To: design team
Subject: Kick-off, driverless pallet stacker

A specialist maker of warehouse trucks wants a battery-driven, driverless forklift stacker. Its dealers will sell it to small warehouses that can't find drivers for the run from goods-in to the rack. Plan for 200 trucks a year.

Load. 1,600 kg on pallets 1,200 mm deep and 1,000 mm wide, so the load centre lies 600 mm from the fork heel. The pallets are open underneath. Their entries are 100 mm high, with 750 mm between the outer runners and a centre runner 200 mm wide. They go up to a rack beam at 2,100 mm.

Duty. Ten pallets an hour, 100 m each way, for 6 hours on a charge, and 100,000 full-load lifts in its life. It travels at 1.75 m/s or more and lifts the full load at 0.1 m/s or more. An 8% ramp joins the halls and is driven laden.

Room. With the forks down: no more than 2,850 mm high, 1,100 mm wide and 2,400 mm long. Turning radius up to 1,950 mm. Own mass with battery up to 1,600 kg, because of an upper floor.

Site. Indoors, on dry concrete. Customers won't accept wires or rails in the floor, and goods stand up to 2.2 m tall beside the routes. People on foot cross those routes, so ISO 3691-4 applies. Staff must be able to drive the truck by hand when its guidance is off.

Charging. The truck charges itself at existing 48 V stations, whose contacts press sideways against its left flank, 340 mm above the floor.

Dealers unload the truck by crane, from above, and change its battery and drive wheel on site with hand tools and a small hoist.

# The design

**What the load and the ramp ask**

The payload weighs 15.7 kN. I aim at an own mass of 1,420 kg, so the laden truck weighs 3,020 kg. The 8% ramp then needs 3,020 × 9.81 × 0.08 = 2.4 kN, plus about 0.4 kN of rolling drag at 1.5%. To carry a pallet over the beam, its feet must pass 2,100 mm. The fork top lies 100 mm higher, so with some clearance it must reach about 2,250 mm.

**Legs under the forks**

A counterbalanced truck would carry the load ahead of its front axle. With 1,150 mm forks, a 2,400 mm limit leaves 1,250 mm of body. The load centre would lie at least 750 mm ahead of the axle, so a 1,600 kg truck would need its own centre of gravity 750 mm behind it. A body that short can't do that.

The pallets are open underneath, so two legs can run below the forks, with the load wheels' pivot at y = 1,670 mm. The load centre, at 1,550 mm, then lies inside the wheelbase. Each leg is S355 flat bar, 130 × 55 mm. Its wheels push up with about 9.2 kN, 998 mm ahead of the front bulkhead: 9.2 kN m / 65,500 mm³ = 140 MPa.

**Two mast stages within the height limit**

The carriage's rollers stand 550 mm apart, the upper pair 615 mm above the fork top. A single mast would have to reach past 2,865 mm, with the navigation scanner still to go on top. Squeezing the rollers to about 215 mm apart would fit, but would more than double their load.

So an inner mast of 102 × 40 × 13 mm channel nests in outer uprights of 130 × 40 × 12 mm. The payload's moment about the chains is 15.7 kN × 0.722 m = 11.3 kN m, or 10.3 kN on each carriage roller and about 11 kN with the carriage's own weight. That bends each inner upright with 6 kN m, or 121 MPa in S355. Two bronze pads at the top of the outer uprights, shimmed to 0.4 mm, limit the inner mast's forward lean.

**One ram and two chains**

Nobody has to look through this mast, so one central ram is enough, with no second cylinder to keep in step. Two 16B chains double its 1,205 mm stroke, and the fork top travels from 90 to 2,500 mm.

The ram lifts twice the payload and carriage plus the inner mast: 2 × 1,765 × 9.81 + 105 × 9.81 = 36 kN. A 56 mm bore at 170 bar gives 42 kN. At 8.6 l/min the ram moves 58 mm/s and the forks 116 mm/s. If the whole 2,516 mm column were only as stiff as its 45 mm rod, it would buckle at 65 kN. Each chain carries 8.7 kN and breaks at 60 kN.

**Fork heels**

The forks may be only 65 mm deep, because they lie over the legs and still enter a 100 mm opening. Each is a 6 mm S355 channel with two 15 × 50 mm ribs. At the heel, 7.85 kN × 0.6 m = 4.7 kN m gives about 90 MPa in the top sheet and 125 MPa at the lower edge.

The heel is bevelled and welded through the sheet. The ribs run on as tongues through the carriage plate and heel bar. If a shell cracks, the fully plastic ribs carry the load at 4.71 × 10⁶ / 18,750 = 251 MPa. That is enough to set a load down, but not to go on working.

**Keeping the drive wheel on the floor**

One 230 mm wheel drives and steers, between two castors. Bolted rigidly, it would hang about 9 mm clear at the foot of the 8% ramp. On a pivoting arm, the tyre's push would change its load. I let its plate slide straight up and down on two 40 mm posts, with 18 mm of rise and 28 mm of drop. One post guides. The other is ground 0.5 mm under size, so that errors in centres don't jam the bushes.

Two 43 N/mm springs, preloaded by 70 mm, and the drive's own weight of about 1.1 kN put 7.15 kN on the wheel.

**Driving and steering**

The 3 kW motor turns at 3,300 rpm through 20:1, which gives 1.99 m/s. The laden ramp needs 2.8 kN × 0.115 m = 322 N m. The drive gives 160 N m rated and 430 N m at peak, so the ramp is a short-time load.

Turning the standing wheel takes about 0.5 × 7,150 N × 0.09 m / 4 = 80 N m. A 400 W servo, a 30:1 reducer and a 5:1 gear pair give 165 N m. The wheel steers 90° each way, so the truck turns about the middle of its load wheels.

**Seeing the halls and the people**

The navigation scanner's window begins at 2,492 mm, above the goods. A safety scanner and two ultrasonic sensors watch the rear, and a sensor in each fork tip watches ahead.

Nothing watches the flanks, so the safety controller ties speed to steering angle. At 2 m/s and 7°, the rear end swings sideways at 2 × sin 7° × 1,670 / 1,408 = 0.29 m/s. Larger angles get lower limits. Travel forks first, or with the forks above 500 mm, is held to 0.3 m/s. A corded pendant drives the truck by hand.

**Power and moving leads**

An hour takes about 0.22 kWh for ten lifts (3.8 kW for 21 s each), 0.26 kWh for 2 km of travel and 0.13 kWh for electronics. Six hours take 3.7 kWh of the battery's 48 V × 100 Ah = 4.8 kWh.

The carriage's 8 mm hybrid cable runs over its own pulley beside the chains. The motor's leads rise along the steering axis and twist there. The pressure hose bends at 115 mm radius.

**Making 200 a year**

That number suits laser-cut plate, sawn bar and rolled channel, welded and painted. Post seats, gear centres and guide bores are machined after welding, so weld distortion doesn't reach them. Hood and lid are vacuum-formed ABS, which asks for sloped walls and rounded creases. Motors, gearbox, cylinder, pump unit, battery, wheels, bearings, chains and sensors are bought.

**Building and servicing**

Load wheels and castors go on first, then the drive is lowered over its posts. The outer mast is bolted to the front bulkhead with eight M16 bolts on two dowels. Cylinder, inner mast, carriage and chains follow, then hydraulics, battery, cabinet and covers.

The hood comes off after two screws. The battery lifts out upwards once lid, connector plate, leads and four screws are off, with the pressure hose held aside. The drive wheel is held by five M12 screws. Two M24 eye bolts screw into the mast's bridge for hoisting.

**Check against the brief**

- 1,600 kg at 600 mm: met by calculation. Stability with raised forks is to be tested.
- Pallets: met. The forks measure 680 mm over both and 310 mm between, and lie 90 mm high. Pallets with bottom boards can't be entered.
- Beam at 2,100 mm: met, with the pallet's feet at 2,400 mm.
- Height 2,560, width 972 over screw heads, length 2,161 mm with the scanner: met.
- Turning radius: met, 1,732 mm over the scanner.
- Own mass: met, 1,420 kg.
- Travel at 1.75 m/s: met, 1.99 m/s with the body leading. The truck turns at the pallets, so the body leads both ways, laden and empty. It goes forks first, at 0.3 m/s at most, only up to a pallet or a rack.
- Lifting at 0.1 m/s: met, 0.116 m/s.
- Ten pallets an hour: to be tested. 200 m of driving takes about 100 s and a full lift 21 s, which leaves about 240 s of each 360 s for slow moves.
- 8% ramp: torque met for a short climb, at twice the drive's rated torque. Motor heating on a long ramp is to be tested, and the buyer must still give the ramp's length. Grip is to be tested, as climbing needs a friction of 0.39, and more at the ramp's foot or with a worn tyre. Stopping downhill hangs on the same grip, as only the drive wheel brakes, and its distance has to be worked out and tested. A sharp crest is missed: with the castors trailing to the rear, it rises 1,527 × 0.08 / 4 = 31 mm under a chassis that clears 23 mm. Crests must be rounded to about 15 m radius, and before release the buyer must say whether they are or can be. If not, the chassis must be raised by more than 31 − 23 = 8 mm, which makes the legs shallower, and their strength has to be worked out anew.
- Six hours: to be tested. The estimate leaves 1.1 kWh for the ramp and for the battery's ageing.
- 100,000 lifts: to be tested. I estimate 155,000 for the heel welds and ask for a yearly crack test. The life of the legs' welds at the front bulkhead, where the bar bears 140 MPa, has yet to be worked out.
- ISO 3691-4: missed at the unseen flanks, and otherwise to be assessed. Even at 0.3 m/s the truck can crush someone against a rack. Before release, each flank needs a safety scanner that stops the truck; its place within the 1,100 mm width and its field at the charging station have to be worked out. The model has neither these scanners nor a raised chassis yet.
- Guidance without floor wires: to be tested, as a raised load and the raised inner mast hide part of the scanner's forward view. Whether the rest is enough to place a pallet in the rack isn't shown, and must be tested before release.
- Driving by hand: met, by the pendant.
- 48 V charging: met, with contacts on the left flank at 340 mm.
- Crane: met. Each eye bolt takes 710 kg and is rated 1,290 kg at 45°.
- Battery and wheel change on site: to be tested. The cabinet leaves only about 150 mm over the raised battery for the hoist's hook. If no small hoist fits, the cabinet must sit higher.
- 200 a year: met by the processes chosen.

design.py (build123d, millimetres) builds the pieces and their assembly, and ends with product, the parts list, where each made piece names the folder of its shop programs. Its other words: bodies: what moves as one, the first standing still; joins: how the copies of a body hold; joints: a tree, each at 0 in the pose drawn; stops: copies that meet at the end of a range; couples: gears, screws, belts and cables; rolls: how it runs on the floor; springs: their two ends; cables: drawn only; order: each copy with the way it comes from, and how far; show: about six seconds of the product at work; along: threaded on before the wire is fixed; carries: the load of its use; yearly: how many are made in a year; spec: the ratings, loads, sizes and flows of such a product; drives: what moves each axis; tools: tool points with their payload; unit: two parts of one bought reducer or screw. Part 1 of 6:

FILE: design.py
"""Driverless pallet stacker, 1,600 kg. x across the truck, y from the rear skirt to the fork tips, z up."""
import functools
import math

from build123d import *


# ---------------------------------------------------------------- chassis
PLATE = 25  # bulkhead, deck, floor and carriage plate
HALF_WIDTH = 480
SIDE_T = 12
SIDE_BEND_R = 20
INSIDE = HALF_WIDTH - SIDE_T
SKIRT_LOW, SKIRT_TOP = 38, 245
REAR_HALF, CORNER_Y = 370, 85
PANEL_HALF = 250
SIDE_OUTLINE = [(-1, SKIRT_LOW), (650, SKIRT_LOW), (672, 50), (672, 590, 30), (700, 635, 30), (700, 720, 200), (680, 848, 30), (560, 895, 400), (400, 916, 400),
                (312, 906, 20), (270, 298, 45), (108, SKIRT_TOP + 8), (104, SKIRT_TOP), (-1, SKIRT_TOP)]
VENT_Y, VENT_W, VENT_SLOPE = 466, 12, -10
VENTS = [(759, 118), (715, 88), (671, 48)]  # height of the rear end, length
HAND_HOLE_AT, HAND_HOLE = (512, 561), (100, 30)
SIDE_SEAM_Z, SIDE_SEAM = 818, (3, 1)  # wide, deep
TYPE_PLATE_AT, TYPE_PLATE = (310, 199), (94, 26, 1)
CHARGE_AT, CHARGE_WINDOW, CHARGE_PITCH = (560, 340), (110, 70), (136, 60)
FLOOR_LOW = 23
FLOOR_TOP = FLOOR_LOW + PLATE
MID_Y, MID_T = 440, 20
BULKHEAD_Y, BULKHEAD_TOP = 647, 830
BULKHEAD_FACE = BULKHEAD_Y + PLATE
DECK_LOW = SKIRT_TOP - PLATE
WELL_R = 188
SHELF_TOP, SHELF_T, SHELF_HALF = 150, 12, 365
FOOT_X, FOOT_T, FOOT_TOP, FOOT_BOLT_Y = 391, 75, 215, 745
DOWEL_D, DOWEL_L, MAST_DOWEL_X = 12, 40, 245  # ISO 2338
PANEL_SCREWS = [(s * 219, z) for s in (1, -1) for z in (82, 182)]
SONAR_X, SONAR_Z = 122, 187
HARNESS_X, HARNESS_Z = -425, 772
HARNESS_BOX_X, HARNESS_BOX, HARNESS_PITCH = -390, (120, 70, 36), 138
HARNESS_SCREWS = [(HARNESS_BOX_X + s * HARNESS_PITCH / 2, HARNESS_Z) for s in (1, -1)]
REAR_LEADS_AT, SCANNER_LEAD_AT, GROMMET_HOLE = (-300, 68), (80, 84), 30
SLEEVE_HOLE, SCANNER_LEAD_HOLE = 44, 14

# ---------------------------------------------------------------- legs and wheels
FORK_X = 247.5  # 680 over both forks
LEG_W, LEG_H, LEG_END = 130, 55, 1560
LEG_TOP = FLOOR_LOW + LEG_H
LEG_CHEEK_T, LEG_CHEEK_END, LEG_TIP = 15, 1775, 1805
LOAD_AXLE_Y, LOAD_PITCH, LOAD_D, LOAD_W = 1670, 114, 85, 70
ROCKER_T, ROCKER_H, ROCKER_PIVOT_Z = 12, 40, 50
ROCKER_X = LOAD_W / 2 + 1 + ROCKER_T / 2
AXLE_D, SPRING_PIN_D = 20, 5
AXLE_L = 2 * ROCKER_X + ROCKER_T
ROCKER_PIN_L = LEG_W + 4
CASTOR_X, CASTOR_Y, CASTOR_H, CASTOR_D, CASTOR_TRAIL = 340, 178, 165, 125, 35
CASTOR_HOLES = [(a * 40, b * 48) for a in (1, -1) for b in (1, -1)]
CASTOR_BRACKET_T = 15
CASTOR_SIDE_SCREWS = [(CASTOR_Y + a * 28, z) for a in (1, -1) for z in (58, 88, 118)]

# ---------------------------------------------------------------- drive and steering
DRIVE_Y, WHEEL_D, WHEEL_W = 262, 230, 90
WHEEL_Z = WHEEL_D / 2
WHEEL_BOLT_R, WHEEL_BOLTS = 42, 5
LAYSHAFT_X, HELICAL_RATIO, BEVEL_RATIO = -90, 4, 5
MODULE, RING_TEETH, PINION_TEETH, BACKLASH = 3, 95, 19, 0.15
GEAR_CENTRES = MODULE * (RING_TEETH + PINION_TEETH) / 2
RING_Z, RING_T, RING_SPACER_T = 285, 25, 3
SLEW_Z, SLEW_H = RING_Z + RING_T + RING_SPACER_T, 35
SLEW_BORE, SLEW_RACE, SLEW_OD = 150, 212, 275
INNER_BOLT_R, OUTER_BOLT_R, SLEW_BOLTS, SLEW_PHASE = 92, 125, 8, 22.5
SLEW_TOP, SLEW_RECESS = SLEW_Z + SLEW_H, 3
SWING_Z = SLEW_TOP - SLEW_RECESS
SWING_TOP = SWING_Z + PLATE
RISE, DROP = 18, 28  # the wheel's travel; the foot of a 16% ramp takes 18 of the drop, and the rest is left for the tread's wear
POST_R, POST_ANGLE, POST_D, POST_COLLAR_D = 228, 30, 40, 55
POST_PLAY, POST_FLOAT = 0.05, 0.5  # the near post, f7, guides; the far one floats in its bushes, and takes up what centres, lean and the deck's flexing leave
POST_PILOT, POST_SEAT = (24, 14), (60, 2)  # diameter and depth; the deck is bored and spot-faced for both posts in one set-up, after welding
POST_Z = SKIRT_TOP - POST_SEAT[1]
GUIDE_Z, GUIDE_L, GUIDE_D, GUIDE_BORE, GUIDE_BUSH_D, GUIDE_BUSH_L = 280, 236, 56, 43, 44, 40
SPRING_WIRE, SPRING_OD, SPRING_COILS, SPRING_FREE, SPRING_FITTED = 11, 90, 7, 240, 170  # 43 N/mm each: 7.2 kN on the wheel, and 4.8 kN at full drop
STOP_PIN_D, STOP_PIN_HOLE = 31.75, 32  # 1 1/4 inch bar
STOP_PIN_R, STOP_PIN_ANGLE, STOP_PIN_L = 168, 61, 112  # the gearbox meets them 3 degrees past full lock
PROXIMITY_R, PROXIMITY_ANGLE = 160, 72  # the gearbox comes under them at full lock
SERVO_HOLES = [(a * 32, b * 32) for a in (1, -1) for b in (1, -1)]
UNIT_BORE = 64  # takes the pinion housing on one side of the ring gear, and the encoder cup on the other
HOUSING_D, HOUSING_H, SERVO_SPIGOT = 104, 35, (60, 3)
SERVO_Z, SERVO_SHAFT_L = SWING_TOP + HOUSING_H, 40
PINION_Z, PINION_W, PINION_COLLAR, PINION_HUB, PINION_HOLLOW = RING_Z + 1, 26, (39, 2), 34, 27
PINION_L = SERVO_Z - SERVO_SPIGOT[1] - 1 - PINION_Z
PINION_BEARING, PINION_BEARING_Z = (35, 55, 10), PINION_Z + PINION_W + PINION_COLLAR[1]  # 6907
ENCODER_D, ENCODER_PILOT, ENCODER_SHAFT_L, ENCODER_Z = 58, (36, 10), 20, 334  # clamping flange
CUP_D, CUP_FLANGE_T, CUP_FLOOR_T = 92, 6, 4
ENCODER_SHOULDER_Z = ENCODER_Z - ENCODER_PILOT[1] - 1
ENCODER_SHAFT_END = ENCODER_SHOULDER_Z - ENCODER_SHAFT_L
ENCODER_PINION_Z, ENCODER_PINION_W, ENCODER_PINION_HUB = 296, 14, 24
ENCODER_PINION_L, ENCODER_WASHER = ENCODER_SHOULDER_Z - ENCODER_PINION_Z, (4.5, 16, 2)
ENCODER_RECESS = (18, ENCODER_SHAFT_END - ENCODER_PINION_Z - 0.5)  # the washer stands clear of the shaft's end, and so clamps the pinion
ENCODER_WASHER_Z = ENCODER_PINION_Z + ENCODER_RECESS[1] - ENCODER_WASHER[2]
ENCODER_KEY_W, ENCODER_KEYWAY_R, ENCODER_KEY_L, ENCODER_KEY_Z = 3, 6.4, 14, ENCODER_SHAFT_END + ENCODER_SHAFT_L / 2  # DIN 6885 A 3 x 3
MOTOR_FLANGE_T, MOTOR_TOP, BRAKE_H, BRAKE_BOLT_R = 14, 570, 55, 66
SHAFT_D, ENCODER_SHAFT_D = 20, 10
KEY_W, KEYWAY_R, MOTOR_KEY_L, PINION_KEY_L = 6, 12.8, 20, 32  # DIN 6885 A 6 x 6
MOTOR_KEYS = (290, MOTOR_TOP + 14)

# ---------------------------------------------------------------- mast
MAST_X, MAST_Y, MAST_TOP = 385, 797, 2248
OUTER = (130, 40, 12)  # channel: depth, flange, wall
INNER = (102, 40, 13)
MAST_REAR = MAST_Y - OUTER[0] / 2
INNER_X, INNER_L = 352, 2105
INNER_REAR = MAST_Y - INNER[0] / 2
STROKE, RAM_UP = 1205, 78  # the ram's travel, and how much of it is used as drawn
INNER_LOW = 85 + RAM_UP
MAST_TIE, MAST_TIE_Z, MAST_BOLT_X = (60, 80), (170, 770), (-290, -200, 200, 290)
MIDDLE_TIE_Y, MIDDLE_TIE_FACE, MIDDLE_TIE_Z, MIDDLE_TIE_H = 692, 712, 1215, 75
BRIDGE_T, BRIDGE_Y = 30, 645
BRIDGE_TOP = MAST_TOP + BRIDGE_T
RAM_Y, BARREL_D, BORE_D, ROD_D, BARREL_TOP, PISTON_H = 778, 70, 56, 45, 1320, 40
RAM_LUG_Z, RAM_PORT_Z, HOSE_Z = (1237, 1268), 85, 90
HOSE_BEND_R, HOSE_RISER_Y = 115, BULKHEAD_Y - 20  # EN 853 1SN, DN 8
BUFFER_D, BUFFER_H, BUFFER_PLATE, BUFFER_STUD, BUFFER_NUT = 25, 15, 2, 10, 6  # the barrel's upper end follows the mast on rubber
RAM_LUG_Y, ROD_SPIGOT_PLAY = MIDDLE_TIE_FACE + BUFFER_H, 0.4
SHEAVE_Z, SHEAVE_X, CHAIN_R = 1399 + RAM_UP, 100, 50
SHEAVE_W, SHEAVE_GROOVE, SHEAVE_OD, SHEAVE_SHAFT_D = 46, 37, 104, 30
SHEAVE_BEARING = (30, 62, 23.8)  # 3206
HEAD_HALF, HEAD_LOW, HEAD_HIGH, HEAD_SOCKET = 72, 40, 35, (32, 20)
HEAD_TIE_Z, HEAD_TIE_H, HEAD_TIE_T = SHEAVE_Z + 83, 120, 12
PULLEY_X, PULLEY_W = -134, 16
KEEPER_D, KEEPER_Z, KEEPER_ENDS = 16, 72, (-146, 125)  # 3.5 above the chains, which would have to rise 12.5 to leave their sheaves
CHAIN_PITCH, CHAIN_PLATE, CHAIN_ROW, CHAIN_PIN, CHAIN_INNER_LINK = 25.4, 21, 16, 8.3, 25.45  # ISO 606 16B-1
ANCHOR_HEAD, ANCHOR_EYE, ANCHOR_SHOULDER, ANCHOR_FLAT, ANCHOR_D = 28, 15, 4, 25.2, 32
LONG_SHANK, SHORT_SHANK = 138, 76  # the free thread under the heads takes up the chains' wear
REAR_ANCHOR_Z = MIDDLE_TIE_Z + MIDDLE_TIE_H + 28
ROLLER_PLAY, MAST_ROLLER_W, CARRIAGE_ROLLER_W = 0.8, 17, 25  # the rollers come in steps of 0.4 and are picked to suit each rail
MAST_ROLLER_D, CARRIAGE_ROLLER_D = OUTER[0] - 2 * OUTER[2] - ROLLER_PLAY, INNER[0] - 2 * INNER[2] - ROLLER_PLAY
MAST_ROLLER_Z = (INNER_LOW + 60, INNER_LOW + 810)
STUB_SPIGOT, STUB_SEAT, PAD_T, SHIM_T = 30, 35, 4.7, 1  # the shims are peeled until the side play is 0.3
MAST_STUB, CARRIAGE_STUB = (2, 15), (3, 25)  # collar, height
MAST_FRONT, INNER_FRONT = MAST_REAR + OUTER[0], INNER_REAR + INNER[0]
MAST_PAD, MAST_PAD_Z, MAST_PAD_PLAY, MAST_PAD_LEAD = (25, 12, 80), 2145, 0.4, 1.5  # wide, thick, high; just under the top of the lowered inner rail
MAST_PAD_X, MAST_PAD_Y = INNER_X - INNER[1] + 1 + MAST_PAD[0] / 2, INNER_FRONT + MAST_PAD_PLAY
MAST_PAD_HOLES = [(0, s * 22) for s in (1, -1)]
PAD_BRACKET_T, PAD_BRACKET_H, PAD_BRACKET_END = 8, 140, MAST_X - 10  # the carriage's heel bar passes 5 in front of it
EYE_THREAD, EYE_AT = 24, (370, 682)
AERIAL_Z, CLIP_Z = 1620, (950, 1200, 1950, 2180)

# ---------------------------------------------------------------- carriage and forks
FORK_LOWERED = 90
FORK_TOP = FORK_LOWERED + 2 * RAM_UP
HEEL_Y, FORK_L, FORK_W, FORK_H, FORK_T, FORK_BEND_R = 950, 1150, 185, 65, 6, 9
FORK_LOW = FORK_TOP - FORK_H
TAPER_L, TIP_W, TIP_H, TIP_T = 210, 115, 30, 8
TAPER_ANGLE = math.degrees(math.atan2((FORK_W - TIP_W) / 2, TAPER_L))
FORK_WINDOW_Y, FORK_WINDOW = 745, (95, 210)
PLUG_WELD_D, PLUG_WELD_AT = 16, (875, -40)
RIB = (15, 50)
FORK_BEVEL = 4.5  # at 45 degrees round the heel, for a weld through the whole sheet
TONGUE_H, TONGUE_PLAY, TONGUE_GROOVE = 25, 0.5, 6  # the upper half of each rib runs on through plate and heel bar
DUCT, DUCT_X, DUCT_Z = 7, 75, RIB[1] - FORK_H  # on the inner rib, clear of the leg
CARRIAGE_Y = HEEL_Y - PLATE
CHEEK_X, CHEEK_T = INNER_X - INNER[1] - 4, 20
HEEL_BAR_T, HEEL_BAR_HALF, HEEL_BAR_TOP = 50, 355, FORK_TOP + 60
HEEL_BAR_Y = CARRIAGE_Y - HEEL_BAR_T
LEG_NOTCH = LEG_W / 2 + 5
BACKREST_SCREW_AT = (908, FORK_TOP + 12)
CHEEK_LOW = FORK_TOP + 15
CARRIAGE_ROLLER_Z = (CHEEK_LOW + 50, CHEEK_LOW + 600)
WING_X, WING_TOP = 383, FORK_TOP + 104
HOOP, HOOP_R, HOOP_LOW, HOOP_TOP = (12, 40), 80, FORK_TOP - 30, FORK_TOP + 419
ANCHOR_PLATE_TOP = FORK_TOP - 8
FRONT_ANCHOR_Z = ANCHOR_PLATE_TOP + 26
OVERRUN = 10  # the ram reaches its end before the carriage can meet its stop screws
CARRIAGE_STOP_Z = CARRIAGE_ROLLER_Z[1] - RAM_UP + STROKE + OVERRUN + CARRIAGE_ROLLER_D / 2 + 8
CAMERA_Z, JUNCTION_AT = FORK_TOP + 95, (-225, FORK_TOP + 110)
LOAD_SWITCH_AT = (360, FORK_TOP + 82)  # goods that overhang the pallet press this one
DECK_SWITCH_AT = (0, FORK_TOP + 27)  # the deck of a 144 mm pallet presses this one
PALLET_SWITCHES = [LOAD_SWITCH_AT, DECK_SWITCH_AT]
CHEEK_LEAD_AT, WIRE_Z = (895, FORK_TOP + 90), FORK_TOP + 540

# ---------------------------------------------------------------- covers
HOOD_WALL, LID_WALL, HOOD_R, CREASE_R = 3.5, 4.2, 12, 3
HOOD_LOW, HOOD_END = SKIRT_TOP + 0.1, 345
HOOD_TOP_Z, HOOD_TOP_SLOPE = 945, 3
NOSE_HALF, NOSE_ANGLE, NOSE_Y = 122, 9, 22
STAY_Z, STAY_T, STAY_H, STAY_REACH, STAY_HOLES = 805, 6, 40, 375, (215, 238)
LID_HALF, LID_Y = 456, HOOD_END + 3
LID_SCREW_X = (-300, 0, 300)
LID_SCREW_Y, LID_PEG_AT = BULKHEAD_Y + 15, (628, 848)
HOOD_RIB, HOOD_RIB_Z, HOOD_PIN_X, HOOD_PIN_Y = (680, 35, 10), (248.5, 440, 590), 310, 26
CONNECTOR_AT, CONNECTOR, CONNECTOR_HOLES = (-67, MID_Y + MID_T / 2), (200, 90, 32), [(70, s * 28) for s in (1, -1)]
PLUG_L, PLUG_NOSE, PLUG_PULL = 110, (32, 70, 22), 40  # the far half is the plug; it is free after 32
POLE_PITCH, POLE_BOSS, MAIN_LEAD_D, BEND = 36, (20, 30), 14, 3.1  # 50 mm2 over its insulation; all electric cables bend at 3.1 diameters
LEAD_BEND_X = CONNECTOR[0] / 2 + POLE_BOSS[1] + 2
LEAD_SLOT_W, LEAD_SLOT_X, SOCKET_SLOT_L = MAIN_LEAD_D + 4, LEAD_BEND_X + 18, 32  # each lead bends down through a slot of its own
PLUG_SLOT_L, GROMMET_WALL = SOCKET_SLOT_L + PLUG_PULL, 3
SOCKET_SLOTS, PLUG_SLOTS = ([(CONNECTOR_AT[0] + side * (LEAD_SLOT_X + long / 2), CONNECTOR_AT[1] + s * POLE_PITCH / 2) for s in (1, -1)] for side, long in ((1, SOCKET_SLOT_L), (-1, PLUG_SLOT_L)))
CONNECTOR_PLATE, CONNECTOR_PLATE_AT, TAB_HALF = (440, 100, 6), (CONNECTOR_AT[0] - PLUG_PULL / 2, CONNECTOR_AT[1]), 135
TAB_TOP, LID_WINDOW = HOOD_TOP_Z - CONNECTOR_PLATE[2], (CONNECTOR_PLATE[0] + 4, CONNECTOR_PLATE[1] + 4, 12)
TAB_SCREWS = [(CONNECTOR_AT[0] + s * (TAB_HALF - 10), CONNECTOR_AT[1]) for s in (1, -1)]

# ---------------------------------------------------------------- cabinet and sensors
CABINET_HALF, CABINET_LOW, CABINET_TOP = 385, 1518, 1845
DOOR_Y, SEAM_Y, SEAM_GAP, CABINET_END = 205, 320, 3, 645
SHEET_T, ROOF_T, DOOR_R, CLINCH_HOLE = 2, 4, 30, 6.4
ARM_T, ARM_SCREWS = 8, [(350, 500), (350, 600)]
ARM_HOLE, ARM_SHIM_T = 11, 3  # the upper arms stand clear, and shims take up what the welds leave
HINGE_Z, HINGE_H, HINGE_SCREWS = (1578, 1780), 65, (18, 20)
HINGE_X = CABINET_HALF + 6
DISPLAY_Z, DISPLAY, DISPLAY_BODY, DISPLAY_PITCH = 1712, (215, 108), (170, 76), (192, 70)
BUTTON_Z, BUTTON_X, BUTTON_HOLE = 1583, [-180 + 67 * k for k in range(5)], 22.5
SOCKET_AT, STOP_AT, RESET_AT = (140, 1590), (180, 1548), (427, 1605)
LOCK_Y, LOCK_Z, CATCH_Y = 280, 1680, 340
PENDANT_X, PENDANT_Y, PENDANT_Z = 255, 162, 1590
HOLDER_SCREWS = [(PENDANT_X + s * 35, PENDANT_Z + 85) for s in (1, -1)]
BEACON_X, BEACON_Y, STUB_AERIAL_X, STUB_AERIAL_Y = 336, 366, 179, 460
STUB_AERIALS = [(s * STUB_AERIAL_X, STUB_AERIAL_Y) for s in (1, -1)]
SEAL_H, ARM_BOSS_H = 4.5, 10  # the door squeezes its seal by a third
TRUNK_AT, LIDAR_GLAND_AT = (-285, 520), (-285, 520)
FLOOR_GLANDS = FORK_GLAND_AT, LIMIT_GLAND_AT, AERIAL_GLAND_AT = (-215, 480), (-165, 480), (285, 480)
BOSS_H, MOUNT_T, MOUNT_Z = 15, 3, 1682
MOUNT_Y = CABINET_END - SHEET_T - BOSS_H - MOUNT_T
MOUNT_SCREWS = [(a * 330, MOUNT_Z + b * 120) for a in (1, -1) for b in (1, -1)]
BOARD_AT, BOARD, BOARD_PITCH, STANDOFF_H = (205, 1745), (160, 100, 1.6), (150, 90), 10
RAIL_AT, RAIL_L = (-5, 1620), 560
LIDAR_Y, LIDAR_BASE_Z, LIDAR_BASE_T, POST_H, SEAT_T = 600, 2312, 6, 108, 6
LIDAR_Z = LIDAR_BASE_Z + LIDAR_BASE_T + POST_H + SEAT_T
LIDAR_STUDS = [(s * 72, y) for s in (1, -1) for y in (659, 698)]
LIDAR_HOLES = [(a * 42, b * 42) for a in (1, -1) for b in (1, -1)]
POST_BOLT_R = 19
SCANNER_Y, SCANNER_Z, SCANNER_SHELF_Z = -21, 92, 78
SCANNER_SCREWS = [(s * 26, SCANNER_Y - 10) for s in (1, -1)]
SCANNER_PLATE_HALF, SCANNER_PLATE_T, SCANNER_REACH = 68, 3, 57
SCANNER_LEVELS = [(s * 56, y) for s in (1, -1) for y in (-47, -16)]
SCANNER_BRACKET_SCREWS = [(s * 45, 56) for s in (1, -1)]

# ---------------------------------------------------------------- electrics in the body
BATTERY, BATTERY_Y = (660, 170, 410), (MID_Y + MID_T + BULKHEAD_Y) / 2
BATTERY_SCREWS = [(a * 347, BATTERY_Y + b * 50) for a in (1, -1) for b in (1, -1)]
PUMP_X, PUMP_Y, PUMP_Z = -365, 350, 490
PUMP_SCREWS = [(PUMP_X + a * 80, PUMP_Z + b * 25) for a in (1, -1) for b in (1, -1)]
HEAT_PLATE_T = 10
HEAT_PLATE_Y = MID_Y - HEAT_PLATE_T
HEAT_PLATE_SCREWS = [(x, z) for x in (-245, 435) for z in (520, 760)]
# units on a flange: place (x, z), size (wide, high, deep)
TRACTION_CONTROLLER, PUMP_CONTROLLER = ((325, 685), (180, 140, 70)), ((-135, 685), (180, 140, 70))
STEERING_DRIVER, CONVERTER = ((0, 555), (150, 80, 45)), ((325, 555), (140, 70, 45))
CONTACTOR, FUSE, HORN = ((20, 715), (90, 60, 75)), ((150, 735), (130, 36, 36)), ((-150, 555), (110, 70, 45))
COMPUTER = ((-150, 1750), (260, 110, 70))
HEAT_PLATE_UNITS = (TRACTION_CONTROLLER, PUMP_CONTROLLER, STEERING_DRIVER, CONVERTER, CONTACTOR, FUSE, HORN)
FLANGE_T = 5
HEIGHT_ENCODER_Y, HEIGHT_ENCODER, HEIGHT_ENCODER_PITCH = 839, (56, 58, 90), 76  # on the near leg
LIMIT_SWITCH_X, FLAG, FLAG_Z = -52, (20, 6, 120), INNER_LOW - 30
FLAG_Y = INNER_REAR + INNER[2] - FLAG[1]

SIDES = (1, -1)
CUT = Mode.SUBTRACT
UP, DOWN, FRONT, BACK, NEAR, FAR = (0, 0, 1), (0, 0, -1), (0, 1, 0), (0, -1, 0), (1, 0, 0), (-1, 0, 0)
ON_BASE = (Align.CENTER, Align.CENTER, Align.MIN)
CLEARANCE = {3: 3.4, 4: 4.5, 5: 5.5, 6: 6.6, 8: 9, 10: 11, 12: 13.5, 16: 17.5}
SINK_D = 13.5  # ISO 10642 M6
PITCH = {3: 0.5, 4: 0.7, 5: 0.8, 6: 1, 8: 1.25, 10: 1.5, 12: 1.75, 16: 2, 20: 2.5, 24: 3}


# ================================================================ features
def block(x0, x1, y0, y1, z0, z1, mode=Mode.ADD):
    with Locations(((x0 + x1) / 2, (y0 + y1) / 2, (z0 + z1) / 2)):
        Box(abs(x1 - x0), abs(y1 - y0), abs(z1 - z0), mode=mode)


def rod(d, starts, way, length, mode=Mode.ADD):
    """A round feature from each start, along way."""
    with Locations(*[Plane(start, z_dir=way).location for start in starts]):
        Cylinder(d / 2, length, align=ON_BASE, mode=mode)


def drill(d, starts, way, depth):
    rod(d, starts, way, depth, CUT)


def disc(d, z0, z1, mode=Mode.ADD):
    rod(d, [(0, 0, z0)], UP, z1 - z0, mode)


def outline(corners, plane=Plane.XY):
    """A face through corners (u, v) or (u, v, radius)."""
    with BuildSketch() as face:
        with BuildLine():
            Polyline(*[c[:2] for c in corners], close=True)
        make_face()
        for u, v, radius in (c for c in corners if len(c) == 3):
            fillet(face.vertices().sort_by_distance((u, v, 0))[0], radius)
    return plane * face.sketch


def both_sides(half):
    return half + [(-c[0], *c[1:]) for c in reversed(half)]


def circle_of(radius, count, phase=0):
    return [(radius * math.cos(a), radius * math.sin(a)) for a in (math.radians(phase + 360 * k / count) for k in range(count))]


def polar(radius, angle):
    return circle_of(radius, 1, angle)[0]


def corners_of(centre, pitch):
    return [(centre[0] + a * pitch[0] / 2, centre[1] + b * pitch[1] / 2) for a in SIDES for b in SIDES]


def at_z(points, z):
    return [(x, y, z) for x, y in points]


def at_y(points, y):
    return [(x, y, z) for x, z in points]


def at_x(points, x):
    return [(x, y, z) for y, z in points]


def turn(profile):
    """Revolves a half section (radius, z) about Z."""
    revolve(outline(profile, Plane.XZ), Axis.Z)


def involute_gear(teeth):
    """Spur gear outline, 20 degrees, with a tooth on +X."""
    pitch_r = MODULE * teeth / 2
    base, root, tip = pitch_r * math.cos(math.radians(20)), pitch_r - 1.25 * MODULE, pitch_r + MODULE
    roll = lambda r: math.degrees(math.tan(a := math.acos(min(base / r, 1))) - a)
    half = lambda r: 90 / teeth - math.degrees(BACKLASH / 2 / pitch_r) + roll(pitch_r) - roll(r)
    radii = [max(base, root) + (tip - max(base, root)) * (k / 4) ** 1.5 for k in range(5)]
    edges = []
    for middle in (360 * k / teeth for k in range(teeth)):
        rising, falling = ([Vector(polar(r, middle + s * half(r))) for r in radii] for s in (-1, 1))
        foot, heel, next_foot = (Vector(polar(root, middle + a)) for a in (-half(root), half(root), 360 / teeth - half(root)))
        edges += [Edge.make_spline(rising), Edge.make_three_point_arc(rising[-1], polar(tip, middle), falling[-1]), Edge.make_spline(falling[::-1]),
                  Edge.make_three_point_arc(heel, polar(root, middle + 180 / teeth), next_foot)]
        if root < base:
            edges += [Edge.make_line(foot, rising[0]), Edge.make_line(falling[0], heel)]
    return Face(Wire(edges))


# ================================================================ chassis
def side_plate(charging_window, seam):
    """One plate forms the side, the cut-off corner and the end of the rear skirt."""
    shift = lambda angle: SIDE_T * math.tan(angle / 2)
    corner = math.atan2(CORNER_Y, HALF_WIDTH - REAR_HALF)
    outer_r = SIDE_BEND_R + SIDE_T
    with BuildPart() as plate:
        extrude(outline([(PANEL_HALF + 1, 0), (REAR_HALF, 0, outer_r), (HALF_WIDTH, CORNER_Y, outer_r), (HALF_WIDTH, 720), (INSIDE, 720),
                         (INSIDE, CORNER_Y + shift(math.pi / 2 - corner), SIDE_BEND_R), (REAR_HALF - shift(corner), SIDE_T, SIDE_BEND_R), (PANEL_HALF + 1, SIDE_T)]), 950, dir=UP)
        extrude(outline(SIDE_OUTLINE, Plane.YZ), 500, dir=NEAR, mode=Mode.INTERSECT)
        with BuildSketch(Plane.YZ.offset(INSIDE)):
            for z, length in VENTS:
                with Locations(Pos(VENT_Y, z) * Rot(0, 0, VENT_SLOPE) * Pos(length / 2, 0)):
                    SlotOverall(length, VENT_W)
            with Locations(HAND_HOLE_AT):
                SlotOverall(*HAND_HOLE)
            with Locations(*CASTOR_SIDE_SCREWS):
                Circle(CLEARANCE[10] / 2)
            with Locations(LID_PEG_AT):
                Circle(6 / 2)
            if charging_window:
                with Locations(CHARGE_AT):
                    RectangleRounded(*CHARGE_WINDOW, 6)
                with Locations(*corners_of(CHARGE_AT, CHARGE_PITCH)):
                    Circle(6 / 2)
        extrude(amount=SIDE_T, mode=CUT)
        if seam:  # level with the lid's foot; a groove
            block(HALF_WIDTH - SIDE_SEAM[1], HALF_WIDTH, 0, 720, SIDE_SEAM_Z - SIDE_SEAM[0] / 2, SIDE_SEAM_Z + SIDE_SEAM[0] / 2, CUT)
    return plate.part


def make_near_side_plate(seam=True):
    return side_plate(False, seam)


def make_far_side_plate(seam=True):
    with BuildPart() as plate:
        add(side_plate(True, seam))
        mirror(about=Plane.YZ, mode=Mode.REPLACE)
    return plate.part


def bulkhead(thickness):
    """Stands on the floor plates and is notched over both legs."""
    inner, outer = FORK_X - LEG_W / 2, FORK_X + LEG_W / 2
    with BuildPart() as plate:
        extrude(outline(both_sides([(inner, FLOOR_TOP), (inner, LEG_TOP), (outer, LEG_TOP), (outer, FLOOR_TOP), (INSIDE, FLOOR_TOP), (INSIDE, BULKHEAD_TOP)]), Plane.XZ), thickness, dir=FRONT)
        drill(SLEEVE_HOLE, [(HARNESS_X, 0, HARNESS_Z)], FRONT, thickness)
    return plate.part


def make_front_bulkhead():
    with BuildPart() as plate:
        add(bulkhead(PLATE))
        drill(16, [(x, 0, z) for x in MAST_BOLT_X for z in MAST_TIE_Z], FRONT, PLATE)
        drill(DOWEL_D, [(s * MAST_DOWEL_X, 0, MAST_TIE_Z[0]) for s in SIDES], FRONT, PLATE)
        drill(SLEEVE_HOLE, [(0, 0, HOSE_Z)], FRONT, PLATE)
        drill(6, [(x, LID_SCREW_Y - BULKHEAD_Y, BULKHEAD_TOP) for x in LID_SCREW_X], DOWN, 16)
    return plate.part


def make_middle_bulkhead():
    with BuildPart() as plate:
        add(bulkhead(MID_T))
        drill(8, at_y(HEAT_PLATE_SCREWS, 0), FRONT, MID_T)
        drill(10, at_y(PUMP_SCREWS, 0), FRONT, MID_T)
        drill(6, [(s * x, 0, STAY_Z) for s in SIDES for x in STAY_HOLES], FRONT, MID_T)
        drill(5, at_y(HARNESS_SCREWS, 0), FRONT, MID_T)
        drill(SLEEVE_HOLE, [(PUMP_X, 0, PUMP_Z)], FRONT, MID_T)
        block(CONNECTOR_AT[0] - TAB_HALF, CONNECTOR_AT[0] + TAB_HALF, 0, MID_T, BULKHEAD_TOP, TAB_TOP)  # carries the battery connector
        drill(6, [(x, y - MID_Y, TAB_TOP) for x, y in TAB_SCREWS], DOWN, 22)
    return plate.part


def make_deck():
    """Horseshoe round the drive wheel's well."""
    with BuildPart() as deck:
        extrude(outline(both_sides([(REAR_HALF - 12, SIDE_T), (REAR_HALF + 2, SIDE_T + 5), (INSIDE - 7, CORNER_Y + 1), (INSIDE, CORNER_Y + 18), (INSIDE, MID_Y)])), PLATE, dir=UP)
        drill(2 * WELL_R, [(0, DRIVE_Y, 0)], UP, PLATE)
        block(-110, 110, DRIVE_Y, MID_Y, 0, PLATE, CUT)
        drill(POST_PILOT[0], about_drive(POSTS, 0), UP, PLATE)
        drill(POST_SEAT[0], about_drive(POSTS, PLATE), DOWN, POST_SEAT[1])
        drill(DOWEL_D, [(s * HOOD_PIN_X, HOOD_PIN_Y, 0) for s in SIDES], UP, PLATE)
        drill(GROMMET_HOLE, [(*REAR_LEADS_AT, 0)], UP, PLATE)  # leads of the rear sensors
    return deck.part


def make_floor():
    half = FORK_X - LEG_W / 2
    with BuildPart() as floor:
        extrude(outline(both_sides([(half, MID_Y), (half, RAM_Y + 30), (72, RAM_Y + 30, 10), (40, RAM_Y + 58, 20)])), PLATE, dir=UP)
        drill(50.5, [(0, RAM_Y, 0)], UP, PLATE)  # the cylinder's spigot
    return floor.part


def make_mast_shoe():
    edge, front = FORK_X + LEG_W / 2, MAST_Y + OUTER[0] / 2 + 4
    with BuildPart() as shoe:
        extrude(outline([(edge, MID_Y), (430, MID_Y), (430, 785), (MAST_X + 4, front), (edge, front)]), PLATE / 2, both=True)
    return shoe.part


def make_foot_block():
    with BuildPart() as foot:
        extrude(outline([(BULKHEAD_FACE, FLOOR_TOP), (785, FLOOR_TOP), (785, 190), (760, FOOT_TOP), (BULKHEAD_FACE, FOOT_TOP)], Plane.YZ), FOOT_T / 2, both=True)
        drill(22, [(-FOOT_T / 2, 728, 150)], NEAR, FOOT_T)  # lashing eye
        drill(12, [(0, FOOT_BOLT_Y, FOOT_TOP)], DOWN, 36)  # for accessories, and shut by a bolt; the truck is hoisted by its bridge
    return foot.part


def make_rub_plate():
    with BuildPart() as plate:
        extrude(outline([(BULKHEAD_FACE + 1, FLOOR_TOP + 4), (781, FLOOR_TOP + 4, 4), (781, 112, 4), (BULKHEAD_FACE + 1, 112)], Plane.YZ), SIDE_T / 2, both=True)
    return plate.part


def make_battery_shelf():
    with BuildPart() as shelf:
        block(-SHELF_HALF, SHELF_HALF, MID_Y + MID_T, BULKHEAD_Y, 0, SHELF_T)
        drill(10, at_z(BATTERY_SCREWS, 0), UP, SHELF_T)
    return shelf.part


def make_backing_strip():
    x = PANEL_SCREWS[0][0]
    with BuildPart() as strip:
        block(x - 25, x + 75, -SIDE_T / 2, SIDE_T / 2, SKIRT_LOW + 10, DECK_LOW)
        drill(10, at_y(PANEL_SCREWS[:2], -SIDE_T / 2), FRONT, SIDE_T)
    return strip.part


def make_rear_panel():
    with BuildPart() as panel:
        with BuildSketch(Plane.XZ):
            with Locations((0, (SKIRT_LOW + SKIRT_TOP) / 2)):
                RectangleRounded(2 * PANEL_HALF - 2, SKIRT_TOP - SKIRT_LOW, 3)
            with Locations((0, SCANNER_Z + 60)):
                RectangleRounded(86, 130, 6, mode=CUT)
            with Locations(SCANNER_LEAD_AT):
                Circle(SCANNER_LEAD_HOLE / 2, mode=CUT)
            for d, places in ((CLEARANCE[10], PANEL_SCREWS), (6, SCANNER_BRACKET_SCREWS), (18, [(s * SONAR_X, SONAR_Z) for s in SIDES])):
                with Locations(*places):
                    Circle(d / 2, mode=CUT)
        extrude(amount=-SIDE_T)
    return panel.part


def angle_section(u, v, thickness, radius, plane):
    """A bent angle with its outer corner at the origin and legs to u and v."""
    a, b = math.copysign(thickness, u), math.copysign(thickness, v)
    return outline([(0, 0, radius + thickness), (u, 0), (u, b), (a, b, radius), (a, v), (0, v)], plane)


def make_scanner_bracket():
    with BuildPart() as bracket:
        extrude(angle_section(-SCANNER_REACH, -36, 3, 3, Plane.YZ), SCANNER_PLATE_HALF, both=True)
        drill(CLEARANCE[5], at_z(SCANNER_LEVELS, 0), DOWN, 3)
        drill(CLEARANCE[6], [(x, 0, z - SCANNER_SHELF_Z) for x, z in SCANNER_BRACKET_SCREWS], BACK, 3)
    return bracket.part


def make_scanner_plate():
    """Stands on four screws, by which the scan plane is levelled."""
    with BuildPart() as plate:
        extrude(outline(both_sides([(SCANNER_PLATE_HALF, -SCANNER_REACH, 4), (SCANNER_PLATE_HALF, -3, 4)])), SCANNER_PLATE_T, dir=DOWN)
        drill(CLEARANCE[5], at_z(SCANNER_SCREWS + SCANNER_LEVELS, 0), DOWN, SCANNER_PLATE_T)
    return plate.part


def make_castor_bracket():
    top = CASTOR_H + CASTOR_BRACKET_T
    with BuildPart() as bracket:
        extrude(angle_section(CASTOR_X - 60 - INSIDE, 42 - top, CASTOR_BRACKET_T, 34, Plane.XZ), 65, both=True)
        drill(CLEARANCE[10], [(CASTOR_X - INSIDE + x, y, 0) for x, y in CASTOR_HOLES], DOWN, CASTOR_BRACKET_T)
        drill(10, [(0, y - CASTOR_Y, z - top) for y, z in CASTOR_SIDE_SCREWS], FAR, CASTOR_BRACKET_T)
    return bracket.part


def make_leg():
    with BuildPart() as leg:
        with BuildSketch(Plane.XZ):
            Rectangle(LEG_W, LEG_H)
        extrude(amount=-(LEG_END - MID_Y))
        drill(5, [(s * HEIGHT_ENCODER_PITCH / 2, HEIGHT_ENCODER_Y - MID_Y, LEG_H / 2) for s in SIDES], DOWN, 14)
    return leg.part


def make_leg_cheek():
    with BuildPart() as cheek:
        extrude(outline([(LEG_END, FLOOR_LOW), (1700, FLOOR_LOW, 40), (LEG_CHEEK_END, 42), (LEG_CHEEK_END, LEG_TOP), (LEG_END, LEG_TOP)], Plane.YZ), LEG_CHEEK_T / 2, both=True)
        drill(AXLE_D, [(-LEG_CHEEK_T / 2, LOAD_AXLE_Y, ROCKER_PIVOT_Z)], NEAR, LEG_CHEEK_T)
        drill(SPRING_PIN_D, [(0, LOAD_AXLE_Y, LEG_TOP)], DOWN, LEG_H)
    return cheek.part


def make_leg_nose():
    with BuildPart() as nose:
        extrude(outline(both_sides([(LEG_W / 2, LEG_CHEEK_END), (LEG_W / 2, LEG_TIP, 28)])), PLATE, dir=DOWN)
    return nose.part


def make_rocker_plate():
    with BuildPart() as plate:
        reach = LOAD_PITCH / 2 + ROCKER_H / 2
        extrude(outline(both_sides([(reach, -ROCKER_H / 2, 14), (reach, ROCKER_H / 2, 14), (30, ROCKER_H / 2, 10), (12, ROCKER_H / 2 + 8, 10)]), Plane.YZ), ROCKER_T / 2, both=True)
        drill(AXLE_D, [(-ROCKER_T / 2, s * LOAD_PITCH / 2, 0) for s in SIDES], NEAR, ROCKER_T)
        drill(23, [(-ROCKER_T / 2, 0, ROCKER_PIVOT_Z - LOAD_D / 2)], NEAR, ROCKER_T)
        drill(SPRING_PIN_D, [(0, s * LOAD_PITCH / 2, ROCKER_H / 2) for s in SIDES], DOWN, ROCKER_H)
    return plate.part


def pin_profile(d, length, lead=1):
    r, h = d / 2, length / 2
    return [(0, -h), (r - lead, -h), (r, lead - h), (r, h - lead), (r - lead, h), (0, h)]


LOAD_AXLE = pin_profile(AXLE_D - 0.02, AXLE_L)
ROCKER_PIN = pin_profile(AXLE_D - 0.05, ROCKER_PIN_L)
LEG_CHEEK_X = (LEG_W - LEG_CHEEK_T) / 2


def make_load_axle():
    with BuildPart() as axle:
        turn(LOAD_AXLE)
        drill(SPRING_PIN_D, [(-AXLE_D, 0, ROCKER_X)], NEAR, 2 * AXLE_D)
    return axle.part


def make_rocker_pin():
    with BuildPart() as pin:
        turn(ROCKER_PIN)
        drill(SPRING_PIN_D, [(-AXLE_D, 0, LEG_CHEEK_X)], NEAR, 2 * AXLE_D)
    return pin.part


# ================================================================ drive mounting and steering gear
SLEW_OUTER_HOLES, SLEW_INNER_HOLES = circle_of(OUTER_BOLT_R, SLEW_BOLTS, SLEW_PHASE), circle_of(INNER_BOLT_R, SLEW_BOLTS, SLEW_PHASE)
STOP_PINS = [polar(STOP_PIN_R, s * STOP_PIN_ANGLE) for s in SIDES]
PROXIMITY_SWITCHES = [polar(PROXIMITY_R, s * PROXIMITY_ANGLE) for s in SIDES]
POSTS = circle_of(POST_R, 2, POST_ANGLE)
UNIT_BORES = [(s * GEAR_CENTRES, 0) for s in SIDES]
ENCODER_HOLES, CUP_HOLES = circle_of(24, 3), circle_of(39, 3, 180)


def make_swing_plate():
    """Carries the drive and slides straight up and down, so that no push of the tyre changes its load. Recess, bores and the seats of both guide tubes are machined from one zero, after welding."""
    half = [(110, -173, 60), (250, -62, 30), (250, 173, 45)]
    with BuildPart() as plate:
        extrude(outline(half + [(-x, -y, r) for x, y, r in half]), PLATE, dir=UP)
        disc(SLEW_OD, 0, SLEW_RECESS, CUT)
        for d, places in ((220, [(0, 0)]), (CLEARANCE[10], SLEW_OUTER_HOLES), (GUIDE_D + 0.4, POSTS), (STOP_PIN_HOLE, STOP_PINS), (12, PROXIMITY_SWITCHES), (UNIT_BORE, UNIT_BORES),
                          (6, [(GEAR_CENTRES + x, y) for x, y in SERVO_HOLES]), (5, [(x - GEAR_CENTRES, y) for x, y in CUP_HOLES])):
            drill(d, at_z(places, 0), UP, PLATE)
    return plate.part


TUBE_END, TUBE_SEAT = GUIDE_L / 2, GUIDE_L / 2 - GUIDE_BUSH_L - 1
GUIDE_TUBE = [(GUIDE_BORE / 2, TUBE_SEAT), (GUIDE_BUSH_D / 2, TUBE_SEAT), (GUIDE_BUSH_D / 2, TUBE_END - 0.5), (GUIDE_BUSH_D / 2 + 0.5, TUBE_END), (GUIDE_D / 2, TUBE_END)]
CAP_Z, CAP_D, CAP_T = GUIDE_Z + GUIDE_L + RISE, 98, 10
CAP_SPIGOT_R, CAP_SPIGOT_H = SPRING_OD / 2 - SPRING_WIRE - 1, SWING_TOP + SPRING_FITTED - CAP_Z
SPRING_CAP = [(8.5, 0), (CAP_SPIGOT_R - 1, 0), (CAP_SPIGOT_R, 1), (CAP_SPIGOT_R, CAP_SPIGOT_H), (CAP_D / 2, CAP_SPIGOT_H), (CAP_D / 2, CAP_SPIGOT_H + CAP_T - 1), (CAP_D / 2 - 1, CAP_SPIGOT_H + CAP_T), (8.5, CAP_SPIGOT_H + CAP_T)]
POST_STOP, POST_NECK, POST_SHANK, POST_STUD = GUIDE_Z - DROP - POST_Z, CAP_Z - POST_Z, 54, 76  # the stud is long enough for its nut to draw the free spring down


def post_profile(play):
    pilot, run, collar = POST_PILOT[0] / 2 - 0.01, (POST_D - play) / 2, POST_COLLAR_D / 2  # the pilot is g6
    return [(0, -POST_SHANK), (8, -POST_SHANK), (10, 2 - POST_SHANK), (10, -POST_PILOT[1]), (pilot - 1, -POST_PILOT[1]), (pilot, 1 - POST_PILOT[1]), (pilot, 0), (collar, 0), (collar, POST_STOP),
            (run, POST_STOP), (run, POST_NECK - 3), (run - 1, POST_NECK), (8, POST_NECK), (8, POST_NECK + POST_STUD - 1.5), (6.5, POST_NECK + POST_STUD), (0, POST_NECK + POST_STUD)]


def make_guide_tube():
    with BuildPart() as tube:
        turn(GUIDE_TUBE + [(r, -z) for r, z in reversed(GUIDE_TUBE)])
    return tube.part


def make_spring_post():
    with BuildPart() as post:
        turn(post_profile(POST_PLAY))
    return post.part


def make_floating_post():
    with BuildPart() as post:
        turn(post_profile(POST_FLOAT))
    return post.part


def make_spring_cap():
    with BuildPart() as cap:
        turn(SPRING_CAP)
    return cap.part


def make_suspension_spring():
    return make_ring(SPRING_OD - 2 * SPRING_WIRE, SPRING_OD, SPRING_FITTED)


def make_stop_pin():
    with BuildPart() as pin:
        disc(STOP_PIN_D, 0, STOP_PIN_L)
    return pin.part


def make_ring_gear():
    with BuildPart() as gear:
        extrude(involute_gear(RING_TEETH), RING_T, dir=UP)
        disc(SLEW_BORE, 0, RING_T, CUT)
        drill(CLEARANCE[10], at_z(SLEW_INNER_HOLES, 0), UP, RING_T)
    return gear.part


def make_ring_spacer():
    with BuildPart() as spacer:
        add(make_ring(SLEW_BORE + 0.5, SLEW_RACE - 4, RING_SPACER_T))
        drill(CLEARANCE[10], at_z(SLEW_INNER_HOLES, 0), UP, RING_SPACER_T)
    return spacer.part


PINION_SEAT_R, PINION_SEAT_Z = PINION_BEARING[0] / 2 + 0.005, PINION_BEARING_Z - PINION_Z  # k5
PINION_SEAT_END, PINION_FLOOR = PINION_SEAT_Z + PINION_BEARING[2], PINION_L - SERVO_SHAFT_L
PINION_SHANK = [(PINION_COLLAR[0] / 2, PINION_W), (PINION_COLLAR[0] / 2, PINION_SEAT_Z), (PINION_SEAT_R, PINION_SEAT_Z), (PINION_SEAT_R, PINION_SEAT_END), (PINION_HUB / 2, PINION_SEAT_END + 2),
                (PINION_HUB / 2, PINION_L - 1), (PINION_HUB / 2 - 1, PINION_L)]


def make_steering_pinion():
    """Runs in a bearing next to its teeth; its hollow shank reaches up to the reducer's shaft."""
    with BuildPart() as gear:
        extrude(involute_gear(PINION_TEETH), PINION_W, dir=UP)
        turn([(0, PINION_W), *PINION_SHANK, (0, PINION_L)])
        disc(PINION_HOLLOW, 0, PINION_FLOOR, CUT)
        disc(SHAFT_D, PINION_FLOOR, PINION_L, CUT)
        keyway(PINION_FLOOR, PINION_L)
    return gear.part


UNIT_SPIGOT_R = UNIT_BORE / 2 - 0.025
HOUSING_LOW, HOUSING_BORE = PINION_BEARING_Z - SWING_TOP, 50

HOUSING_OUTSIDE = [(UNIT_SPIGOT_R - 1, HOUSING_LOW), (UNIT_SPIGOT_R, HOUSING_LOW + 1), (UNIT_SPIGOT_R, 0), (HOUSING_D / 2, 0), (HOUSING_D / 2, HOUSING_H - 1), (HOUSING_D / 2 - 1, HOUSING_H)]
HOUSING_RECESS = [(SERVO_SPIGOT[0] / 2 + 0.5, HOUSING_H), (SERVO_SPIGOT[0] / 2, HOUSING_H - 0.5), (SERVO_SPIGOT[0] / 2, HOUSING_H - SERVO_SPIGOT[1] - 1), (HOUSING_BORE / 2, HOUSING_H - SERVO_SPIGOT[1] - 1)]
HOUSING_SEAT_R, HOUSING_SHOULDER = PINION_BEARING[1] / 2 + 0.01, HOUSING_LOW + PINION_BEARING[2] + 1  # H7; the outer ring floats, as the reducer's shaft locates the pinion
HOUSING_SEAT = [(HOUSING_SEAT_R + 0.5, HOUSING_LOW), (HOUSING_SEAT_R, HOUSING_LOW + 0.5), (HOUSING_SEAT_R, HOUSING_SHOULDER), (HOUSING_BORE / 2, HOUSING_SHOULDER)]


def make_pinion_housing():
    """Centres the reducer over the pinion's bearing; it goes through the swing plate with the pinion in it."""
    with BuildPart() as housing:
        turn(HOUSING_OUTSIDE + HOUSING_RECESS + HOUSING_SEAT[::-1])
        drill(CLEARANCE[6], at_z(SERVO_HOLES, 0), UP, HOUSING_H)
    return housing.part


CUP_FLOOR = ENCODER_Z - SWING_TOP
CUP_LOW = CUP_FLOOR - CUP_FLOOR_T
CUP_OUTSIDE = [(UNIT_SPIGOT_R - 1, CUP_LOW), (UNIT_SPIGOT_R, CUP_LOW + 1), (UNIT_SPIGOT_R, 0), (CUP_D / 2, 0), (CUP_D / 2, CUP_FLANGE_T)]
CUP_INSIDE = [(ENCODER_D / 2 + 1, CUP_FLANGE_T), (ENCODER_D / 2 + 0.5, CUP_FLANGE_T - 0.5), (ENCODER_D / 2 + 0.5, CUP_FLOOR), (ENCODER_PILOT[0] / 2, CUP_FLOOR), (ENCODER_PILOT[0] / 2, CUP_LOW)]


def make_encoder_cup():
    """Sinks the angle encoder through the plate, down to the ring gear."""
    with BuildPart() as cup:
        turn(CUP_OUTSIDE + CUP_INSIDE)
        drill(CLEARANCE[5], at_z(CUP_HOLES, 0), UP, CUP_FLANGE_T)
        drill(CLEARANCE[4], at_z(ENCODER_HOLES, CUP_LOW), UP, CUP_FLOOR_T)
    return cup.part


def make_encoder_pinion():
    """Steel, and keyed; a screw in the shaft's end draws it up against the shaft's shoulder."""
    with BuildPart() as gear:
        extrude(involute_gear(PINION_TEETH), ENCODER_PINION_W, dir=UP)
        disc(ENCODER_PINION_HUB, ENCODER_PINION_W, ENCODER_PINION_L)
        disc(ENCODER_SHAFT_D, 0, ENCODER_PINION_L, CUT)
        disc(ENCODER_RECESS[0], 0, ENCODER_RECESS[1], CUT)
        keyway(0, ENCODER_PINION_L, ENCODER_KEYWAY_R, ENCODER_KEY_W)
    return gear.part


def keyway(z0, z1, r=KEYWAY_R, width=KEY_W):
    block(0, r, -width / 2, width / 2, z0, z1, CUT)


def keyseat(z, length):
    with Locations((0, 0, z)):
        add(make_key(length), mode=CUT)


# ================================================================ mast
def channel(size, z0, z1):
    """Rolled mast section, back on y = 0, flanges toward +y; without its root radii of 3"""
    depth, flange, wall = size
    extrude(outline(both_sides([(depth / 2, 0), (depth / 2, flange), (depth / 2 - wall, flange), (depth / 2 - wall, wall)]), Plane.XY.offset(z0)), z1 - z0, dir=UP)


def make_near_upright():
    with BuildPart() as upright:
        channel(OUTER, FLOOR_TOP, MAST_TOP)
        drill(8, [(0, 0, AERIAL_Z)], FRONT, OUTER[2])
    return upright.part


def make_far_upright():
    with BuildPart() as upright:
        channel(OUTER, FLOOR_TOP, MAST_TOP)
        drill(6, [(0, 0, z) for z in CLIP_Z], FRONT, OUTER[2])
    return upright.part


def make_inner_upright():
    with BuildPart() as upright:
        channel(INNER, INNER_LOW, INNER_LOW + INNER_L)
        drill(STUB_SPIGOT, [(0, 0, z) for z in MAST_ROLLER_Z], FRONT, INNER[2])
        drill(10, [(0, 0, CARRIAGE_STOP_Z)], FRONT, INNER[2])
    return upright.part


def make_pad_bracket():
    """Lapped on the front flange at the top of the outer upright, and welded all round."""
    inner, half = MAST_PAD_X - MAST_PAD[0] / 2, PAD_BRACKET_H / 2
    with BuildPart() as bracket:
        extrude(outline([(inner, -half, 8), (PAD_BRACKET_END, -half, 8), (PAD_BRACKET_END, half, 8), (inner, half, 8)], Plane.XZ), PAD_BRACKET_T, dir=FRONT)
        with Locations(*[Plane((MAST_PAD_X + x, PAD_BRACKET_T, z), z_dir=FRONT).location for x, z in MAST_PAD_HOLES]):
            CounterSinkHole(CLEARANCE[6] / 2, SINK_D / 2, counter_sink_angle=90)
    return bracket.part


def make_mast_pad():
    """The laden inner rail leans on it with 6.6 kN at most, on a bare, greased track, and stays 0.9 clear of the outer flange."""
    wide, thick, high = MAST_PAD
    with BuildPart() as pad:
        block(-wide / 2, wide / 2, 0, thick, -high / 2, high / 2)
        chamfer(pad.edges().filter_by(Axis.X).group_by(Axis.Y)[0], MAST_PAD_LEAD)
        drill(6, at_y(MAST_PAD_HOLES, 0), FRONT, thick)
    return pad.part


def make_upper_mast_tie():
    with BuildPart() as tie:
        Box(2 * MAST_X, *MAST_TIE)
        drill(CLEARANCE[16], [(x, -MAST_TIE[0] / 2, 0) for x in MAST_BOLT_X], FRONT, MAST_TIE[0])
    return tie.part


def make_lower_mast_tie():
    """Goes onto the bulkhead's two dowels."""
    with BuildPart() as tie:
        add(make_upper_mast_tie())
        drill(DOWEL_D + 0.5, [(s * MAST_DOWEL_X, -MAST_TIE[0] / 2, 0) for s in SIDES], FRONT, 20)
    return tie.part


TIE_CLIP_AT = (PULLEY_X - 24, MIDDLE_TIE_Z + 50)
LIMIT_SWITCH_Z = MIDDLE_TIE_Z + 58
LIMIT_SWITCH_SCREWS = [(LIMIT_SWITCH_X + s * 14, LIMIT_SWITCH_Z) for s in SIDES]


def make_middle_tie():
    """Bows to the rear; its two lugs take the chain anchors, and the cylinder's buffers are screwed to its middle."""
    face, lug = MIDDLE_TIE_FACE, RAM_Y - CHAIN_R + 22
    with BuildPart() as tie:
        extrude(outline(both_sides([(315, MIDDLE_TIE_Y, 60), (MAST_X, MAST_REAR - 14), (MAST_X, MAST_REAR), (MAST_X - OUTER[1], MAST_REAR), (305, face, 40),
                                    (SHEAVE_X + 30, face, 6), (SHEAVE_X + 22, lug, 15), (SHEAVE_X - 22, lug, 15), (SHEAVE_X - 30, face, 6)]), Plane.XY.offset(MIDDLE_TIE_Z)), MIDDLE_TIE_H, dir=UP)
        drill(CLEARANCE[16], [(s * SHEAVE_X, RAM_Y - CHAIN_R, MIDDLE_TIE_Z) for s in SIDES], UP, MIDDLE_TIE_H)
        drill(CLEARANCE[6], [(0, MIDDLE_TIE_Y, z) for z in RAM_LUG_Z], FRONT, face - MIDDLE_TIE_Y)
        drill(13, [(LIMIT_SWITCH_X, MIDDLE_TIE_Y, LIMIT_SWITCH_Z)], FRONT, face - MIDDLE_TIE_Y)
        drill(4, at_y(LIMIT_SWITCH_SCREWS, MIDDLE_TIE_Y), FRONT, face - MIDDLE_TIE_Y)
        drill(6, [(TIE_CLIP_AT[0], MIDDLE_TIE_Y, TIE_CLIP_AT[1])], FRONT, face - MIDDLE_TIE_Y)
    return tie.part


def make_bridge():
    """The inner mast and its rollers rise through the openings at its ends."""
    web, rear, front = MAST_X - OUTER[2] + 2, MAST_REAR + OUTER[2] - 2, MAST_REAR + OUTER[0] - OUTER[2] + 2
    with BuildPart() as bridge:
        extrude(outline(both_sides([(402, BRIDGE_Y, 12), (420, 790, 60), (405, 895, 12), (360, 895, 8), (360, front), (web, front), (web, rear), (346, rear), (346, MIDDLE_TIE_FACE, 10)])), BRIDGE_T, dir=UP)
        drill(8, at_z(LIDAR_STUDS, 0), UP, BRIDGE_T)
        # for two DIN 580 M24 eye bolts, 1,290 kg each at 45 degrees, screwed in only for hoisting: 1.76 m above the centre of gravity and 30 ahead of it
        drill(EYE_THREAD, [(s * EYE_AT[0], EYE_AT[1], 0) for s in SIDES], UP, BRIDGE_T)
    return bridge.part


def make_cabinet_arm():
    with BuildPart() as arm:
        extrude(outline([(MAST_X - 3, MAST_REAR), (MAST_X - OUTER[1], MAST_REAR), (320, CABINET_END), (320, 470, 10), (MAST_X - 3, 470, 10)]), ARM_T / 2, both=True)
        drill(ARM_HOLE, at_z(ARM_SCREWS, -ARM_T / 2), UP, ARM_T)
    return arm.part


BOTTOM_TIE_T = 20


def make_bottom_tie():
    """Passes in front of the cylinder and behind the carriage's chain anchors."""
    rear, web = INNER_REAR + INNER[2], INNER_X - INNER[2]
    with BuildPart() as tie:
        extrude(outline(both_sides([(42, RAM_Y + 42, 40), (42, rear), (web, rear), (web, RAM_Y + 25), (72, RAM_Y + 25, 6), (62, RAM_Y + 72, 30)])), BOTTOM_TIE_T, dir=UP)
    return tie.part


def make_limit_flag():
    """Covers the limit switch over the last 110 mm of the ram's stroke."""
    with BuildPart() as flag:
        Box(*FLAG, align=ON_BASE)
    return flag.part


def make_head_tie():
    with BuildPart() as tie:
        block(INNER[2] - INNER_X, INNER_X - INNER[2], INNER_REAR - HEAD_TIE_T, INNER_REAR, 0, HEAD_TIE_H)
    return tie.part


HEAD_DEPTH = 2 * (RAM_Y - INNER_REAR)
HEAD_SET_SCREWS = (0, HEAD_SOCKET[1] / 2 - HEAD_LOW)
